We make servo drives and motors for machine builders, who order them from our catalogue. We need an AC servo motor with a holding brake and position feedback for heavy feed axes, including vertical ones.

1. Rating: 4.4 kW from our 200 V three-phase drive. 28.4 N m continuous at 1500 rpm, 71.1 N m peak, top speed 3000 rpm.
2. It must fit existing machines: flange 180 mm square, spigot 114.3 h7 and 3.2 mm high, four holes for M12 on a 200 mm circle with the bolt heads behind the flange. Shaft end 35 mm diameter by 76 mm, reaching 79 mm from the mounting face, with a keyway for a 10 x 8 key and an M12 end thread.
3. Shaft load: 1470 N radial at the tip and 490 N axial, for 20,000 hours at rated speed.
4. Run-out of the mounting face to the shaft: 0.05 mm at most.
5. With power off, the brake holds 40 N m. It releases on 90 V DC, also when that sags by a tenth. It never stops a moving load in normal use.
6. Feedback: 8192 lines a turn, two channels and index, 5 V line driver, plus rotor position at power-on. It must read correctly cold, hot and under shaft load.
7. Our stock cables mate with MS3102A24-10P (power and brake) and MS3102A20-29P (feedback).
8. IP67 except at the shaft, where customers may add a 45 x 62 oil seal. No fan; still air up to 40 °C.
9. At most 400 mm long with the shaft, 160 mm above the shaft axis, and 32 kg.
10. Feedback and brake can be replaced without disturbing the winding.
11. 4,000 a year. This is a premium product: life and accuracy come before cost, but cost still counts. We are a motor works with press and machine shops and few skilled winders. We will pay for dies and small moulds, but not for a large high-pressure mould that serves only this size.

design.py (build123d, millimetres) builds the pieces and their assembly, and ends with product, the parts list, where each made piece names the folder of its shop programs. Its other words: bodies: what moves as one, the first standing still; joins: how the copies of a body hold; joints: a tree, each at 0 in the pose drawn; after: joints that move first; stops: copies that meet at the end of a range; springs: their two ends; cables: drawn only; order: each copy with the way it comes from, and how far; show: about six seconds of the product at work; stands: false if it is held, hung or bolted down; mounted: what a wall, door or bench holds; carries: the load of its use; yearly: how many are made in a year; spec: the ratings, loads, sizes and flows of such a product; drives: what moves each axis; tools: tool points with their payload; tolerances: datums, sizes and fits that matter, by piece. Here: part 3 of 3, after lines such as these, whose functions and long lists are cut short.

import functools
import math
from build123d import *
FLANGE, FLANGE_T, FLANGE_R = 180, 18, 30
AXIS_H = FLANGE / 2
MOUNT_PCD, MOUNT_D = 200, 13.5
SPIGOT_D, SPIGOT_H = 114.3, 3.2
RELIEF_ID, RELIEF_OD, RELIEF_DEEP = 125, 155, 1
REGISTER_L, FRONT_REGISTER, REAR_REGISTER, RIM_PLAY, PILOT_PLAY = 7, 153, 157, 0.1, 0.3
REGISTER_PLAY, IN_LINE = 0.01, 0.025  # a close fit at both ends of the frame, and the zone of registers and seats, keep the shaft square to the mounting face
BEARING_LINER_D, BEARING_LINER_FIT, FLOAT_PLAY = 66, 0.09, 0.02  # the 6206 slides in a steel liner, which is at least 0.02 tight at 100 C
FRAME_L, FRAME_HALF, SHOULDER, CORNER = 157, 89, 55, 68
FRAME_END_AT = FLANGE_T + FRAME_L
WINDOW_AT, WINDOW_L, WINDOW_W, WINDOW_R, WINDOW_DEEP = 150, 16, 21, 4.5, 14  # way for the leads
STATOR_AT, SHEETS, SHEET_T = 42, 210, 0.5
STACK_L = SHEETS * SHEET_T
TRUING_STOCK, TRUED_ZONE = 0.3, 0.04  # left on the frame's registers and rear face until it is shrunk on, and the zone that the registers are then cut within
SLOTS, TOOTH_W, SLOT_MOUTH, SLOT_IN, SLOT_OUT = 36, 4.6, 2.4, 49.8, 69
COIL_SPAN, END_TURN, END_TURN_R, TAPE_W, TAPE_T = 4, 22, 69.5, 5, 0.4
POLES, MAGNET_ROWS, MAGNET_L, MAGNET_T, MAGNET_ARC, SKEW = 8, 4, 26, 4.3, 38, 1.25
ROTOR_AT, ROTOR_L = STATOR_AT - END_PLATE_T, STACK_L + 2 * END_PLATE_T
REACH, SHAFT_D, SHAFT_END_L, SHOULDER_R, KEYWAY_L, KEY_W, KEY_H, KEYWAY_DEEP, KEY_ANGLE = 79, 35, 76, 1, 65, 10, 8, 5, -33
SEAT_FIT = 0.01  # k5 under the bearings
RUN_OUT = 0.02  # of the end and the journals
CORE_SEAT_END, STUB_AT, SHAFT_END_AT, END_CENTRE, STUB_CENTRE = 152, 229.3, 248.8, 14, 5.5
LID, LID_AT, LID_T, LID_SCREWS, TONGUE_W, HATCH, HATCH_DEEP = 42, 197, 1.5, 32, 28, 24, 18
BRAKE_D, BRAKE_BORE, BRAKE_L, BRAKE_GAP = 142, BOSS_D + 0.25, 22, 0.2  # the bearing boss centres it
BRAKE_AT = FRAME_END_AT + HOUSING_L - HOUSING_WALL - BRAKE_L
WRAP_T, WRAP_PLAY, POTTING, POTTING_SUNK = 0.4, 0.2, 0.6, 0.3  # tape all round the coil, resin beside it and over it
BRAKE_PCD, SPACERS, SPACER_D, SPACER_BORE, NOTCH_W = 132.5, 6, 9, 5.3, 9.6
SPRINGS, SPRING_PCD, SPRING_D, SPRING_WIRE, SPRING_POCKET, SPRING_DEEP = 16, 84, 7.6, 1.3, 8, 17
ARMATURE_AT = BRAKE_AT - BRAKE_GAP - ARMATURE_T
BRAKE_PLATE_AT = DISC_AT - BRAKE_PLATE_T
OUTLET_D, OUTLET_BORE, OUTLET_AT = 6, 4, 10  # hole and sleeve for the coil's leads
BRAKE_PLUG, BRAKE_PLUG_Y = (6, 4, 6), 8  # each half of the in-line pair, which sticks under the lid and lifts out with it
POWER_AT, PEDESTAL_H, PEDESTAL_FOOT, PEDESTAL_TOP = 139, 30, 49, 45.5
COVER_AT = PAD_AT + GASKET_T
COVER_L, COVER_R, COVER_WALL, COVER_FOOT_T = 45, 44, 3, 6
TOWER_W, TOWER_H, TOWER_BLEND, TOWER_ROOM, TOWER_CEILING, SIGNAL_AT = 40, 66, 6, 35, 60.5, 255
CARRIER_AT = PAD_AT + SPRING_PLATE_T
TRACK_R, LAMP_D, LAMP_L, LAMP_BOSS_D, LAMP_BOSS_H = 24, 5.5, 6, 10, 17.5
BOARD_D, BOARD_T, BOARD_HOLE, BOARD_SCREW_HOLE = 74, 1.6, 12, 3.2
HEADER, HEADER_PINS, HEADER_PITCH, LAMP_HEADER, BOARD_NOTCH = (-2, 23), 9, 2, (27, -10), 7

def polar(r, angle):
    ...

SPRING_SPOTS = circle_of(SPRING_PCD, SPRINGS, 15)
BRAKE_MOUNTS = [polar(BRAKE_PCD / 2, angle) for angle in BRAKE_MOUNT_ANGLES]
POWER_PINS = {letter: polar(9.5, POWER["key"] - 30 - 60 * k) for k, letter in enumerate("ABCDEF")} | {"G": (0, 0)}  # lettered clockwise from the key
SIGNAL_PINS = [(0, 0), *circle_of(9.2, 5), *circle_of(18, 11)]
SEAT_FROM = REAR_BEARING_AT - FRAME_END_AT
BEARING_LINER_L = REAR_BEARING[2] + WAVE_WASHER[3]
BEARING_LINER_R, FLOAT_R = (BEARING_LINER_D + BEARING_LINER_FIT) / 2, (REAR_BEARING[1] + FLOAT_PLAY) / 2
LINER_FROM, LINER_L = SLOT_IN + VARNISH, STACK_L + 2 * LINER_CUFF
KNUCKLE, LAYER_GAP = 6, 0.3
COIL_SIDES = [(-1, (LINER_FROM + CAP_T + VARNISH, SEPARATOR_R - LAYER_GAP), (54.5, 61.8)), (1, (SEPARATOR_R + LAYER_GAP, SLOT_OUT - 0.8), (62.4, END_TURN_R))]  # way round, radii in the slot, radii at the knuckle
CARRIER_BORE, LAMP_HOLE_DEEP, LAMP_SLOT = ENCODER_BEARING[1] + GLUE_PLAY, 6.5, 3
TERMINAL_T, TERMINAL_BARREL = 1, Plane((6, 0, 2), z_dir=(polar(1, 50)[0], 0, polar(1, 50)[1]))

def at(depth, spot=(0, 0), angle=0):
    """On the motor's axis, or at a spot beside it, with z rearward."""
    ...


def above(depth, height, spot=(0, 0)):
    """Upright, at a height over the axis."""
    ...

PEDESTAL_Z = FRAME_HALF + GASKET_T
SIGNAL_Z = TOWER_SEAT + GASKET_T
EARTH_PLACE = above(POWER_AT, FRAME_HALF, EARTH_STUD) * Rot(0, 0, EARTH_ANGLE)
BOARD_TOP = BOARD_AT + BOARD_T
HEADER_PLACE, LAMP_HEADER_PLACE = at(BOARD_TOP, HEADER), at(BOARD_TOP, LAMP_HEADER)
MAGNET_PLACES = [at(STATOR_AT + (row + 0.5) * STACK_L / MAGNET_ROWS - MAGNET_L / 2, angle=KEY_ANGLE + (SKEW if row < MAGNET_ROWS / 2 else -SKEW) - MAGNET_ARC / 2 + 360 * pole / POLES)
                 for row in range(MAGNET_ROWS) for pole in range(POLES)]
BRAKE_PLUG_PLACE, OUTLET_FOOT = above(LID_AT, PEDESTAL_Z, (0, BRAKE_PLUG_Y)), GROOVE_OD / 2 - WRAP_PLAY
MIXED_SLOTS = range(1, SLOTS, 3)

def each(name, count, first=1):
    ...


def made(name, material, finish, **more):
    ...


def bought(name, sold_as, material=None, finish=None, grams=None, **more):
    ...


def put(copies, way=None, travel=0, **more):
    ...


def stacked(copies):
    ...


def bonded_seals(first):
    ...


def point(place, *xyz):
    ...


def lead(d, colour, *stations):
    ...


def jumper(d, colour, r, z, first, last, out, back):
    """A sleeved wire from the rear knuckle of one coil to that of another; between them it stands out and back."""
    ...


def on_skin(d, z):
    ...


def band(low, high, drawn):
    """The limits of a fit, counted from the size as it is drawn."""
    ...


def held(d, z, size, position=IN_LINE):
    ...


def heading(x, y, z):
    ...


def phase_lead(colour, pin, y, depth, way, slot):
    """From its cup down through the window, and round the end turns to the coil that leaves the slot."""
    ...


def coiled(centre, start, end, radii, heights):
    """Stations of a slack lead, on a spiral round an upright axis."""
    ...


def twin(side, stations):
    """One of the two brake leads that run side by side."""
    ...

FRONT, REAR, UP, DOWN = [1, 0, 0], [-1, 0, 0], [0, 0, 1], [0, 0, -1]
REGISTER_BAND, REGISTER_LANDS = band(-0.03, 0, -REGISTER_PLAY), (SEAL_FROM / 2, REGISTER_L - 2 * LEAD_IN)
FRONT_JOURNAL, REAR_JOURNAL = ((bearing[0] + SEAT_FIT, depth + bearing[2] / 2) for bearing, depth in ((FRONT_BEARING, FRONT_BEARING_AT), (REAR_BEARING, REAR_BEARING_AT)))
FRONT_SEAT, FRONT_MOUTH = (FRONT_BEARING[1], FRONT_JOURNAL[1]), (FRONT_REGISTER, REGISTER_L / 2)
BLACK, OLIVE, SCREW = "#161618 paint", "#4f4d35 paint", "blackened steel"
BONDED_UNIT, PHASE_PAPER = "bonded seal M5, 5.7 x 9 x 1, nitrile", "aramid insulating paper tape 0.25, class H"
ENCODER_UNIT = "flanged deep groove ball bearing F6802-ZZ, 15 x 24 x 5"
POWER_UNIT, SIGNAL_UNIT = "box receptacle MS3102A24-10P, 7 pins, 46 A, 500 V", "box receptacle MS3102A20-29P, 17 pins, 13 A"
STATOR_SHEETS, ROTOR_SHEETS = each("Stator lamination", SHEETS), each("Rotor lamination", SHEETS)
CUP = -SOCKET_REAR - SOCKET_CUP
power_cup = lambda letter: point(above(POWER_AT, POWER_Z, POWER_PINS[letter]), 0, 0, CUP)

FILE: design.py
signal_cup = lambda k: point(above(SIGNAL_AT, SIGNAL_Z, SIGNAL_PINS[k]), 0, 0, CUP)
spot_at = lambda depth, y, height: [-depth, y, AXIS_H + height]
HARNESS_PINS = [6 + (5 - "ABCDEFGHJ".index(letter)) % 11 for letter in "HGABCDEFJ"]  # in the header's order; the outer ring is lettered clockwise from the key
HARNESS_LOOP = [(9.5, 2.3, UP), (12.7, 5.5, REAR), (9.5, 8.7, DOWN), (-23, 8.7, DOWN), (-26.2, 11.9, REAR), (-23, 15.1, UP), (8, 15.1, UP)]  # slack, to plug it with the cover held off
HARNESS_COLOURS = ["red", "black", "blue", "white", "yellow", "grey", "green", "orange", "brown"]
# each phase has four paths side by side, one in each quarter of the stator, of three coils in series; of the three, the one that stands apart is connected in reverse
# the sequence A, B, C turns the shaft forward, anticlockwise as seen from the load
PHASES, QUADRANTS = [("red", 59.5, (8, 9, 13)), ("white", 64.5, (6, 5, 10)), ("blue", 62, (2, 3, 7))], range(0, SLOTS, SLOTS // 4)
STAR = sorted(path[-1] + turn for _, _, path in PHASES for turn in QUADRANTS)
LAMP_AT = CARRIER_AT + LAMP_BOSS_H - LAMP_HOLE_DEEP
ENCODER_OUTERS, ENCODER_INNERS = each("Encoder bearing outer", 2), each("Encoder bearing inner", 2)

# the brake's leads lie coiled in the hatch: those from the supply run to the plug, those from the coil to the socket
BRAKE_SUPPLY = [(spot_at(BRAKE_PLATE_AT, 0, 72.8), REAR), (spot_at(LID_AT - HATCH / 2, 1.5, 72.8), heading(-1, 0.3, 0.1)), *coiled(LID_AT, 90, 540, (5.5, 5.5), (73.5, 81)), *coiled(LID_AT, 585, 720, (6.4, 10), (82.3, 86)),
                (point(BRAKE_PLUG_PLACE, 10, -4, -3.3), [0, 1, 0]), (point(BRAKE_PLUG_PLACE, BRAKE_PLUG[0], 0, -BRAKE_PLUG[2] / 2), REAR)]
BRAKE_TAIL = [(spot_at(BRAKE_AT + OUTLET_AT, 0, BRAKE_D / 2), UP), *coiled(LID_AT, 135, -90, (9.8, 10), (77, 80.5)), *coiled(LID_AT, -135, -180, (10, 10), (83, 86)),
              (point(BRAKE_PLUG_PLACE, -10, -4, -3.2), [0, 1, 0]), (point(BRAKE_PLUG_PLACE, -BRAKE_PLUG[0], 0, -BRAKE_PLUG[2] / 2), FRONT)]

product = {
    "name": "AC servo motor 4.4 kW with holding brake",
    "yearly": 4000,
    "pieces": {
        **made("Frame", "aluminium 6063-T6", BLACK),
        **made("Front flange", "aluminium A356", "aluminium", inside=BLACK),  # rim and relief are painted; the mounting face is masked and stays bright
        **made("Bearing plate", "aluminium A380", "#a9aaa8 aluminium"),
        **made("Brake housing", "aluminium A356", BLACK),
        **made("Pedestal", "aluminium A380", BLACK),
        **made("Encoder cover", "aluminium A380", BLACK),
        **made("Encoder carrier", "aluminium A380", "aluminium"),
        **made("Lid", "steel DC01", BLACK),
        **made("Shaft", "steel C45", "bright steel"),
        **made("Stator lamination", "electrical steel M400-50A", "steel"),
        **made("Rotor lamination", "electrical steel M400-50A", "steel"),
        **made("Slot liner", "PET", "#efe9d2 plastic"),  # class F laminate of polyester film and fleece
        **made("Slot wedge", "PET", "#efe9d2 plastic", flexible=True),  # the same laminate
        **made("Slot separator", "PET", "#efe9d2 plastic"),  # the same laminate
        **made("Rotor end plate", "aluminium 6061-T6", "aluminium"),
        **made("Rotor sleeve", "stainless steel 304", "stainless steel"),
        **made("Bearing liner", "steel C45", "bright steel"),
        **made("Brake body", "mild steel S235", "zinc steel"),
        **made("Armature", "mild steel S235", "phosphated steel"),
        **made("Brake plate", "mild steel S235", "phosphated steel"),
        **made("Brake spacer", "free-cutting steel 11SMnPb30", "blackened steel"),
        **made("Brake spring", "spring steel", "spring steel"),
        **made("Brake hub", "steel C45", "blackened steel"),
        **made("Friction disc", "bakelite", "#5b4632 plastic"),  # resin-bonded friction compound
        **made("Disc hub", "free-cutting steel 11SMnPb30", "blackened steel"),
        **made("Spring plate", "stainless spring steel 301", "stainless steel", flexible=True),
        **made("Encoder board", "FR4", "green plastic"),
        **made("Label", "PET", "white plastic"),
        **made("Lid gasket", "rubber NBR", "black rubber"),
        **made("Pedestal gasket", "rubber NBR", "black rubber"),
        **made("Cover gasket", "rubber NBR", "black rubber"),
        **bought("Power gasket", "flange gasket for a box receptacle of shell size 24, nitrile, 1 thick", "rubber NBR", "black rubber", 1.2),
        **bought("Signal gasket", "flange gasket for a box receptacle of shell size 20, nitrile, 1 thick", "rubber NBR", "black rubber", 1),
        **bought("Coil", "enamelled copper winding wire 0.75, class F, 16 turns of 3 strands, 200 V", "copper", "copper", 64),
        **bought("Front phase paper", PHASE_PAPER, "fabric", "#efe9d2 fabric", 4),
        **bought("Rear phase paper", PHASE_PAPER, "fabric", "#efe9d2 fabric", 4),
        **bought("End turn tape", "woven glass tape 5 x 0.4", "fabric", "white fabric", 1),
        **bought("Magnet", "sintered neodymium arc magnet N42SH, R42.5 x 4.3 x 26, 38 degrees", "neodymium", "nickel", 25),
        **bought("Brake coil", "enamelled copper winding wire 0.25, self-bonding, 2100 turns, 90 V 32 W", "copper", "copper", 316),  # the wire is bought, and wound on a mandrel
        **bought("Coil wrap", "insulating glass cloth tape 12 x 0.2, class F, half lapped", "fabric", "white fabric", 10),
        **bought("Lead sleeve", "silicone sleeving 4 x 1", "silicone", "white rubber", 0.2),
        **bought("Potting", "epoxy potting resin", "epoxy", "#30251d plastic", 7),
        **bought("Front bearing outer", "deep groove ball bearing 6209-2RS, 45 x 85 x 19", "bearing steel", "bright steel", 290),
        **bought("Front bearing inner", "deep groove ball bearing 6209-2RS, 45 x 85 x 19", "bearing steel", "bright steel", 130),
        **bought("Rear bearing outer", "deep groove ball bearing 6206-2RS, 30 x 62 x 16", "bearing steel", "bright steel", 140),
        **bought("Rear bearing inner", "deep groove ball bearing 6206-2RS, 30 x 62 x 16", "bearing steel", "bright steel", 60),
        **bought("Encoder bearing outer", ENCODER_UNIT, "bearing steel", "bright steel", 5.2),
        **bought("Encoder bearing inner", ENCODER_UNIT, "bearing steel", "bright steel", 2.4),
        **bought("Bearing circlip", "shaft circlip DIN 471 45 x 1.75, groove 42.5 x 1.85", "spring steel", "blackened spring steel", 7.2, flexible=True),
        **bought("Hub circlip", "shaft circlip DIN 471 35 x 1.5, groove 33 x 1.6", "spring steel", "blackened spring steel", 4, flexible=True),
        **bought("Encoder circlip", "shaft circlip DIN 471 15 x 1, groove 14.3 x 1.1", "spring steel", "blackened spring steel", 0.7, flexible=True),
        **bought("Wave washer", "split wave spring washer that clings in a 62 bore, 62 x 52.3 x 0.7, 4.8 high when free, 120 N at 2.8", "spring steel", "bright steel", 4.6),
        **bought("Encoder wave washer", "wave spring washer 18.6 x 15.3 x 0.25, 1.8 high when free, 25 N at 1", "spring steel", "bright steel", 0.17),
        **bought("Stub pin", "ISO2338 3x8"),
        **bought("Hub key", "parallel key DIN6885 A 10 x 8 x 22, steel C45", "steel C45", "bright steel", 12),
        **bought("Lip seal", "rotary shaft seal 20 x 30 x 5, type A, nbr", "rubber", "black rubber", 4),
        **bought("Front O-ring", "ORING 150x2", "rubber NBR"),
        **bought("Rear O-ring", "ORING 154x2", "rubber NBR"),
        **bought("Plate O-ring", "ORING 106x2", "rubber NBR"),
        **bought("Flange bolt", "ISO4762 M10x30", finish=SCREW),
        **bought("Housing bolt", "ISO4762 M10x65", finish=SCREW),
        **bought("Spring washer", "spring lock washer M10, DIN 7980, square section, 10.2 x 16 x 2.5", "spring steel", SCREW, 2),
        **bought("Lock washer", "spring lock washer M4, DIN 127 B, 4.1 x 7.6 x 0.9", "spring steel", "zinc steel", 0.2),
        **bought("Small lock washer", "spring lock washer M3, DIN 7980, square section, 3.1 x 5.6 x 1", "spring steel", SCREW, 0.1),
        **bought("Carrier washer", "ISO7089 M3"),
        **bought("Disc shim", "shim ring 15 x 21 x 0.5, steel, DIN 988", "steel", "bright steel", 0.65),  # chosen, 0.3 to 0.7, to bring the disc 0.4 from the mask
        **bought("Bonded seal ring", BONDED_UNIT, "zinc steel", "zinc steel", 0.2),
        **bought("Bonded seal lip", BONDED_UNIT, "rubber NBR", "black rubber", 0.02),
        **bought("Plate screw", "ISO4762 M5x12", finish=SCREW),
        **bought("Brake screw", "ISO4762 M5x16", finish=SCREW),
        **bought("Brake plate screw", "ISO10642 M5x30"),
        **bought("Lid screw", "ISO4762 M3x10", finish=SCREW),
        **bought("Pedestal screw", "ISO4762 M4x12"),
        **bought("Earth screw", "ISO4762 M4x8"),
        **bought("Power screw", "ISO4762 M3x10", finish=SCREW),
        **bought("Carrier screw", "ISO4762 M3x8"),
        **bought("Spring plate screw", "ISO7380 M3x6"),
        **bought("Disc screw", "ISO4762 M4x12"),
        **bought("Board screw", "ISO7045 M3x8"),
        **bought("Cover screw", "ISO4762 M4x14", finish=SCREW),
        **bought("Signal screw", "ISO7045 M3x8", finish=SCREW),
        **bought("Earth terminal", "bare crimp ring terminal M4, 4-6 mm2", "copper, tinned", "tin", 1.2),
        **bought("Power receptacle", POWER_UNIT, "aluminium", OLIVE, 32),  # both shells are plated olive, and conduct
        **bought("Power insert", POWER_UNIT, "bakelite", "#35372a plastic", 11),
        **bought("Power pin", POWER_UNIT, "brass", "#e3d9b8 silver", 2.6),
        **bought("Signal receptacle", SIGNAL_UNIT, "aluminium", OLIVE, 22),
        **bought("Signal insert", SIGNAL_UNIT, "bakelite", "#35372a plastic", 6),
        **bought("Signal pin", SIGNAL_UNIT, "brass", "#e3d9b8 silver", 0.5),
        **bought("Brake socket", "two-pole keyed in-line socket with adhesive pad, 250 V 3 A", "PA6", "white plastic", 0.3),
        **bought("Brake plug", "two-pole keyed in-line plug with friction lock, 250 V 3 A", "PA6", "white plastic", 0.3),
        **bought("Signal header", "JST PH side-entry header S9B-PH-K, 9 pins", "PA6", "white plastic", 0.7),
        **bought("Signal plug", "JST PH plug PHR-9", "PA6", "#d9822b plastic", 0.4),
        **bought("Lamp header", "JST PH side-entry header S2B-PH-K, 2 pins", "PA6", "white plastic", 0.2),
        **bought("Lamp plug", "JST PH plug PHR-2", "PA6", "#d9822b plastic", 0.1),
        **bought("Encoder lamp", "infrared LED 850 nm 20 mA with collimating lens, 5.5 x 6", "glass", "gold", 0.4),
        **bought("Code disc", "chrome-on-glass code disc 54 x 16 x 1, 8192 lines, index and pole tracks", "glass", "chrome", 6),
        **bought("Encoder mask", "chrome-on-glass encoder reticle 7 x 9 x 1", "glass", "clear", 0.2),
        **bought("Photodiode array", "photodiode array of six complementary pairs, with amplifiers, 5 V", "epoxy", "black plastic", 0.3),
    },
    "bodies": {
        "stator": ["Frame-1"],
        "rotor": ["Shaft-1", *ROTOR_SHEETS, *each("Magnet", POLES * MAGNET_ROWS), *each("Rotor end plate", 2), "Rotor sleeve-1", "Front bearing inner-1", "Rear bearing inner-1", "Bearing circlip-1",
                  "Hub key-1", "Brake hub-1", "Hub circlip-1", "Stub pin-1", *ENCODER_INNERS, "Encoder wave washer-1", "Encoder circlip-1", "Disc shim-1", "Disc hub-1", "Code disc-1", "Lock washer-6", "Disc screw-1",
                  "Friction disc-1"],  # the friction disc also floats along its spline, by half the gap
        "armature": ["Armature-1"],
    },
    # Every screw but the earth screw goes in with thread locker, which is not listed as a join
    "joins": [
        *[[a, b, "weld"] for a, b in zip(STATOR_SHEETS, STATOR_SHEETS[1:])],  # laser seams along the notches
        *[[sheet, "Frame-1", "press"] for sheet in STATOR_SHEETS],  # the frame is shrunk on
        # the varnish bonds liners, coils, wedges, separators and paper to all that they touch; one neighbour is named for each
        *[[liner, STATOR_SHEETS[0], "glue"] for liner in each("Slot liner", SLOTS)],
        *[[f"Coil-{k + 1}", f"Slot liner-{(k + COIL_SPAN // 2) % SLOTS + 1}", "glue"] for k in range(SLOTS)],
        *[[f"Coil-{k + 1}", f"Slot wedge-{(k - COIL_SPAN // 2) % SLOTS + 1}", "glue"] for k in range(SLOTS)],
        *[[strip, f"Coil-{(k + COIL_SPAN // 2) % SLOTS + 1}", "glue"] for k, strip in zip(MIXED_SLOTS, each("Slot separator", len(MIXED_SLOTS)))],
        *[[paper, "Coil-1", "glue"] for paper in ("Front phase paper-1", "Rear phase paper-1")],
        *[[band, "Coil-1", "tie"] for band in each("End turn tape", 2)],  # it is laced round all the coils
        *[[a, b, "glue"] for a, b in zip(ROTOR_SHEETS, ROTOR_SHEETS[1:])],  # the strip has a bonding varnish
        *[[copy, "Shaft-1", "press"] for copy in (ROTOR_SHEETS[0], ROTOR_SHEETS[-1], *each("Rotor end plate", 2), "Front bearing inner-1", "Rear bearing inner-1", "Stub pin-1")],
        *[[arc, ROTOR_SHEETS[int((k // POLES + 0.5) * SHEETS / MAGNET_ROWS)], "glue"] for k, arc in enumerate(each("Magnet", POLES * MAGNET_ROWS))],
        *[["Rotor sleeve-1", plate, "glue"] for plate in each("Rotor end plate", 2)],  # and to the magnets
        ["Coil wrap-1", "Brake coil-1", "glue"],
        *[[copy, "Potting-1", "glue"] for copy in ("Brake body-1", "Coil wrap-1")],
        ["Lead sleeve-1", "Brake body-1", "glue"],
        ["Brake socket-1", "Lid-1", "glue"],
        ["Brake plug-1", "Brake socket-1", "press"],  # this plug and the two on the board hold by their friction locks and pull out by hand
        *[[copy, "Brake housing-1", "press"] for copy in ("Bearing liner-1", "Lip seal-1")],
        *[[copy, "Encoder carrier-1", "glue"] for copy in ("Encoder lamp-1", *ENCODER_OUTERS)],
        *[[copy, "Disc hub-1", "glue"] for copy in ("Code disc-1", *ENCODER_INNERS)],  # the inner rings are cemented under their preload
        ["Encoder mask-1", "Photodiode array-1", "glue"],
        *[[copy, "Encoder board-1", "solder"] for copy in ("Photodiode array-1", "Signal header-1", "Lamp header-1")],
        ["Signal plug-1", "Signal header-1", "press"],
        ["Lamp plug-1", "Lamp header-1", "press"],
        ["Label-1", "Frame-1", "glue"],
        ["Label-2", "Encoder cover-1", "glue"],
    ],
    "joints": [
        {"name": "brake", "type": "slide", "on": "stator", "moves": "armature", "at": spot_at(ARMATURE_AT, 0, 0), "axis": REAR, "range": [0, BRAKE_GAP]},  # the coil draws it back against the springs
        {"name": "shaft", "type": "hinge", "on": "stator", "moves": "rotor", "at": spot_at(0, 0, 0), "axis": FRONT, "after": {"brake": BRAKE_GAP}},
    ],
    "stops": [{"joint": "brake", "at": 0, "between": ["Armature-1", "Friction disc-1"]}, {"joint": "brake", "at": BRAKE_GAP, "between": ["Armature-1", "Brake body-1"]}],
    "springs": [{"copy": copy, "from": ["stator", point(at(BRAKE_AT, spot), 0, 0, SPRING_DEEP)], "to": ["armature", point(at(BRAKE_AT, spot), 0, 0, -BRAKE_GAP)]} for copy, spot in zip(each("Brake spring", SPRINGS), SPRING_SPOTS)],
    "drives": [{"joint": "shaft", "by": ["Stator lamination-1", "Magnet-1"], "rated": 28.4, "peak": 71.1, "speed": 18000, "brake": True}],
    "tools": [{"on": "Shaft-1", "at": spot_at(-REACH, 0, 0), "payload_kg": 150}],
    # Rails, all from the drive in its own cabinet, which also holds the fuses, the overload trip and the stop circuit:
    #   200 V three-phase, 32.8 A rated, 84 A peak: power pins A, B, C, 5.5 mm2 leads to the first coils, jumpers on to the others and to the star
    #   earth: pin D to its own screw in the frame; flange and housing meet the frame on bare faces, and screws on bare seats bond pedestal, lid, cover and receptacles
    #   90 V DC, 0.36 A, from the brake rectifier: power pins E, F, to the brake plug under the lid
    #   5 V DC, 0.15 A: signal pins H, G, by the harness to the board, which feeds the lamp; pairs A/B, C/D, E/F carry A, B and index to the drive; J is the frame
    "cables": [
        phase_lead("red", "A", -2, WINDOW_AT - 1, -1, 28), phase_lead("white", "B", 1.6, WINDOW_AT - 1, 1, 26), phase_lead("blue", "C", 3.2, WINDOW_AT + 3, 1, 31),
        *[jumper(2, colour, r, 0, a + turn, b + turn, 0, 1.3) for colour, r, path in PHASES for turn in QUADRANTS for a, b in zip(path, path[1:])],
        *[jumper(2, colour, r, 0, path[0] + a, path[0] + b, 0, 3.4) for colour, r, path in PHASES for a, b in zip(QUADRANTS, [*QUADRANTS[1:], SLOTS])],
        *[jumper(2, "black", COIL_SIDES[0][2][0], -KNUCKLE + 1, a, b, -2, 0) for a, b in zip(STAR, STAR[1:])],
        lead(3.4, "green", (point(EARTH_PLACE * Location(TERMINAL_BARREL), 0, 0, 6), heading(*(EARTH_PLACE * Location(TERMINAL_BARREL)).z_axis.direction)),
             *coiled(POWER_AT, 140, 300, (17, 17), (105, 101)), (spot_at(POWER_AT - 11.5, 0, 99), heading(-0.6, 0.8, 0)), (power_cup("D"), UP)),
        *[lead(1.3, "yellow", (power_cup(pin), DOWN), (spot_at(POWER_AT + 1, 3.6 * side, PEDESTAL_Z + 14), REAR), (spot_at(POWER_AT + 8, 3.6 * side, PEDESTAL_Z + 12.5), heading(-1, 0, -0.6)),
               (spot_at(WINDOW_AT + 5.1, 2.6 * side, PEDESTAL_Z + 3), DOWN), (spot_at(WINDOW_AT + 5.1, 2.6 * side, 76), DOWN), (spot_at(WINDOW_AT + 9.5, 2.6 * side, 71.6), REAR), *twin(side, BRAKE_SUPPLY))
          for pin, side in (("E", 1), ("F", -1))],
        *[lead(1.3, "yellow", (spot_at(BRAKE_AT + OUTLET_AT, 0.7 * side, OUTLET_FOOT - WRAP_T), UP), *twin(side, BRAKE_TAIL)) for side in (1, -1)],
        *[lead(1, colour, *[(point(HEADER_PLACE, HEADER_PITCH * ((HEADER_PINS - 1) / 2 - n), y, z), way) for y, z, way in HARNESS_LOOP], (signal_cup(k), UP))
          for n, (k, colour) in enumerate(zip(HARNESS_PINS, HARNESS_COLOURS))],
        *[lead(0.8, colour, (point(at(LAMP_AT), TRACK_R + LAMP_D / 2, way * 0.6, 1), [0, -1, 0]), (point(at(LAMP_AT), BOARD_D / 2 - 6, way * 0.6, 1), [0, -1, 0]), (point(at(LAMP_AT), BOARD_D / 2 - 1.5, way * 0.6, 6), REAR),
               (point(at(BOARD_TOP), BOARD_D / 2 - 1.5, way * 0.6, 0), REAR), (point(at(BOARD_TOP), BOARD_D / 2 - 4, 5 + way, 4), [0, 1, 0.6]), (point(LAMP_HEADER_PLACE, -way, 14, 2.8), DOWN), (point(LAMP_HEADER_PLACE, -way, 9.5, 2.3), DOWN))
          for way, colour in ((1, "black"), (-1, "red"))],
    ],
    "order": [
        {"group": "wound stator", "steps": [
            *stacked(STATOR_SHEETS),
            put(each("Slot liner", SLOTS), REAR, LINER_L),
            put(each("Slot separator", len(MIXED_SLOTS)), REAR, LINER_L),
            put(each("Coil", SLOTS), in_place="wound"),  # wound on a former and drawn in through the slots' mouths, the separators between the layers
            put(each("Slot wedge", SLOTS), REAR, LINER_L + END_TURN),
            put(["Front phase paper-1", "Rear phase paper-1"], in_place="threaded"),
            put(each("End turn tape", 2), in_place="tied"),  # jumpers and phase leads are crimped on and sleeved here, on the bench, before the varnish
        ]},
        {"group": "rotor", "steps": [
            *stacked(ROTOR_SHEETS),
            put("Rotor end plate-1", FRONT, 5),
            put("Shaft-1", FRONT, SHAFT_END_AT - ROTOR_AT + 1),
            *[put(arc, heading(*(place * Rot(0, 0, MAGNET_ARC / 2)).x_axis.direction), 8) for arc, place in zip(each("Magnet", len(MAGNET_PLACES)), MAGNET_PLACES)],  # not yet magnetised
            put("Rotor end plate-2", REAR, SHAFT_END_AT - STACK_L - STATOR_AT + 1),  # pressed home on the stack, whatever its length
            put("Rotor sleeve-1", REAR, SHAFT_END_AT - ROTOR_AT + 1),
            put("Hub key-1", [0, *polar(-1, -KEY_ANGLE)], 10),
            put("Brake hub-1", REAR, 80),
            put("Hub circlip-1", REAR, 60),
            put("Stub pin-1", [0, *polar(-1, -KEY_ANGLE)], 10),
            # the rotor is now balanced to G2.5 in two planes, with putty in the end plates, and then magnetised, a north pole on the keyway
            put(["Rear bearing outer-1", "Rear bearing inner-1"], REAR, 45),
        ]},
        {"group": "drive end", "steps": [put("Front flange-1"), put("Front O-ring-1", REAR, 20), put(["Front bearing outer-1", "Front bearing inner-1"], FRONT, 45)]},
        {"group": "plate", "steps": [put("Bearing plate-1"), put("Plate O-ring-1", REAR, 15)]},
        {"group": "taped coil", "steps": [put("Brake coil-1"), put("Coil wrap-1", in_place="wound")]},
        {"group": "brake", "steps": [  # built on an arbor that centres the disc on the body's bore until the screws are tight
            put("Brake body-1"),
            put("@taped coil", FRONT, 25),
            put("Lead sleeve-1", UP, 15),
            put("Potting-1", in_place="poured"),
            put(each("Brake spring", SPRINGS), FRONT, 25),
            put(each("Brake spacer", SPACERS), FRONT, 10),
            *[put(copy, FRONT, 20) for copy in ("Armature-1", "Friction disc-1", "Brake plate-1")],
            put(each("Brake plate screw", SPACERS), FRONT, 35),
        ]},
        {"group": "rear end", "steps": [
            put("Brake housing-1"),
            put("Bearing liner-1", FRONT, 65),  # honed to size once it is in
            put("Lip seal-1", FRONT, 65),
            put("Wave washer-1", FRONT, 65),
            put("Rear O-ring-1", FRONT, 15),
            put("@brake", FRONT, 55),
            put(bonded_seals(5), REAR, 10),
            put(each("Brake screw", len(BRAKE_MOUNTS)), REAR, 25),
        ]},
        {"group": "lid", "steps": [put("Brake socket-1"), put("Brake plug-1", FRONT, 10), put("Lid-1", UP, 10)]},
        {"group": "board", "steps": [put("Encoder board-1"), put(["Signal header-1", "Lamp header-1"], REAR, 10), put("Photodiode array-1", FRONT, 10), put("Encoder mask-1", FRONT, 10)]},
        {"group": "encoder", "steps": [
            put("Encoder carrier-1"),
            *[put([outer, inner], way, 25) for outer, inner, way in zip(ENCODER_OUTERS, ENCODER_INNERS, (FRONT, REAR))],
            *[put(copy, REAR, 30) for copy in ("Encoder lamp-1", "Disc shim-1", "Disc hub-1")],
            *[put(copy, FRONT, 10) for copy in ("Encoder wave washer-1", "Encoder circlip-1")],
            put("Code disc-1", REAR, 10),  # on the running hub its lines are centred to 0.005 under a microscope, its index over the hub's slot, and the cement is cured
            put("@board", REAR, 10),  # shifted until A and B are at their best and in quadrature, and then screwed down
            put(each("Board screw", 3), REAR, 15),
            put("Lamp plug-1", UP, 10),
            *[put(copies, FRONT, 10) for copies in ("Spring plate-1", each("Spring plate screw", 2))],
        ]},
        {"group": "cover", "steps": [put("Encoder cover-1"), put("Label-2", REAR, 10),
                                     *[put(copies, UP, 40) for copies in ("Signal gasket-1", ["Signal receptacle-1", "Signal insert-1", *each("Signal pin", len(SIGNAL_PINS))], each("Signal screw", 4))]]},
        put("@wound stator"),
        put("Frame-1", FRONT, FRAME_L + 1),  # heated; it shrinks out of round, so both registers and end faces are then cut to size, true to the stator's bore
        # the phase leads are fed up through the bush and soldered to their cups outside; from the open rear their slack is then laid round the end turns
        *[put(copies, UP, 45) for copies in ("Pedestal gasket-1", "Pedestal-1", each("Lock washer", 4), each("Pedestal screw", 4), "Earth terminal-1", "Lock washer-5", "Earth screw-1", "Power gasket-1",
                                             ["Power receptacle-1", "Power insert-1", *each("Power pin", len(POWER_PINS))], each("Small lock washer", 4, 5), each("Power screw", 4))],
        put("@drive end", FRONT, 30),
        put(each("Flange bolt", 4), FRONT, 45),
        put("@rotor", REAR, FRAME_END_AT + REACH + 10),  # guided on a fixture, and drawn into the bearing by its end thread
        put("Bearing circlip-1", FRONT, REACH + 20),
        put("@plate", FRONT, REACH + 20),
        put(bonded_seals(1), FRONT, 15),
        put(each("Plate screw", 4), FRONT, 25),
        # With the rear end still 60 off, the brake's supply leads are passed through to the hatch, and are kept taut from there.
        # The brake is lifted by its own leads meanwhile, so that the disc floats on to the hub as the shaft is turned.
        put("@rear end", REAR, 85),
        put(each("Spring washer", 4), REAR, 20),
        put(each("Housing bolt", 4), REAR, 80),
        *[put(copies, UP, 45) for copies in ("Lid gasket-1", "@lid", each("Small lock washer", 4), each("Lid screw", 4), "Label-1")],
        # The pin brings the pole tracks near their place. The encoder is then swung in its slots until the edge of U meets the zero of the induced voltage, and the carrier screws are tightened.
        *[put(copies, REAR, 35) for copies in ("@encoder", "Lock washer-6", "Disc screw-1", each("Carrier washer", 2), each("Carrier screw", 2))],
        put("Signal plug-1", UP, 10),
        *[put(copies, REAR, 50) for copies in ("Cover gasket-1", "@cover", each("Cover screw", 4))],
    ],
    "show": [{"move": {"brake": BRAKE_GAP}, "seconds": 0.4}, {"move": {"shaft": -90}, "seconds": 0.8}, {"move": {"shaft": -180}, "seconds": 0.8}, {"move": {"shaft": 900}, "seconds": 2.4},
             {"move": {"shaft": 720}, "seconds": 1.2}, {"move": {"brake": 0}, "seconds": 0.4}],
    "carries": [{"on": ["Shaft-1"], "newtons": 1470}],
    # the faces that the machine takes, and the seats and registers that carry the shaft in line with them
    "tolerances": {
        "Shaft": {"datums": [on_skin(*FRONT_JOURNAL), on_skin(*REAR_JOURNAL)],
                  "features": [held(SHAFT_D, -REACH / 2, [0, 0.01], RUN_OUT),
                               held(*FRONT_JOURNAL, band(0.002, 0.013, SEAT_FIT), RUN_OUT), held(*REAR_JOURNAL, band(0.002, 0.011, SEAT_FIT), RUN_OUT)]},  # k5
        "Front flange": {"datums": [on_skin(RELIEF_OD + 10, 0), on_skin(*FRONT_SEAT)],
                         "features": [held(SPIGOT_D, -SPIGOT_H / 2, [-0.025, 0]), held(*FRONT_SEAT, "H6"), *[held(FRONT_REGISTER - REGISTER_PLAY, FLANGE_T + z, REGISTER_BAND) for z in REGISTER_LANDS]]},
        "Frame": {"datums": [on_skin(FRONT_REGISTER + 6, 0), on_skin(*FRONT_MOUTH)], "features": [held(*FRONT_MOUTH, "H6", TRUED_ZONE), held(REAR_REGISTER, FRAME_L - REGISTER_L / 2, "H6", TRUED_ZONE)]},
        "Brake housing": {"datums": [on_skin(REAR_REGISTER + 6, 0), on_skin(REAR_REGISTER - REGISTER_PLAY, -REGISTER_LANDS[1])],
                          "features": [held(BEARING_LINER_D, SEAT_FROM + BEARING_LINER_L / 2, "JS7"), *[held(REAR_REGISTER - REGISTER_PLAY, -z, REGISTER_BAND) for z in REGISTER_LANDS]]},
        "Bearing liner": {"features": [held(2 * BEARING_LINER_R, BEARING_LINER_L / 2, [0, 0.02])]},
    },
    "stands": False,
    "mounted": ["Front flange-1"],
    "spec": {
        "grams": 28100,
        "size": [REACH + COVER_AT + COVER_L, FLANGE, None],
        "volts": 200,
        "watts": 4400,
        "ip": 67,  # except where the shaft passes, since the oil seal is an option and is not fitted
        "mates": [["Front flange-1", f"PCD {MOUNT_PCD}"], ["Shaft-1", "M12"]],
        "loads": [{"on": "Shaft-1", "newtons": 1470, "way": DOWN, "at": spot_at(-REACH, 0, 0)}, {"on": "Shaft-1", "newtons": 490, "way": REAR, "at": spot_at(-REACH, 0, 0)}, {"joint": "shaft", "newton_metres": 71.1}],
    },
}
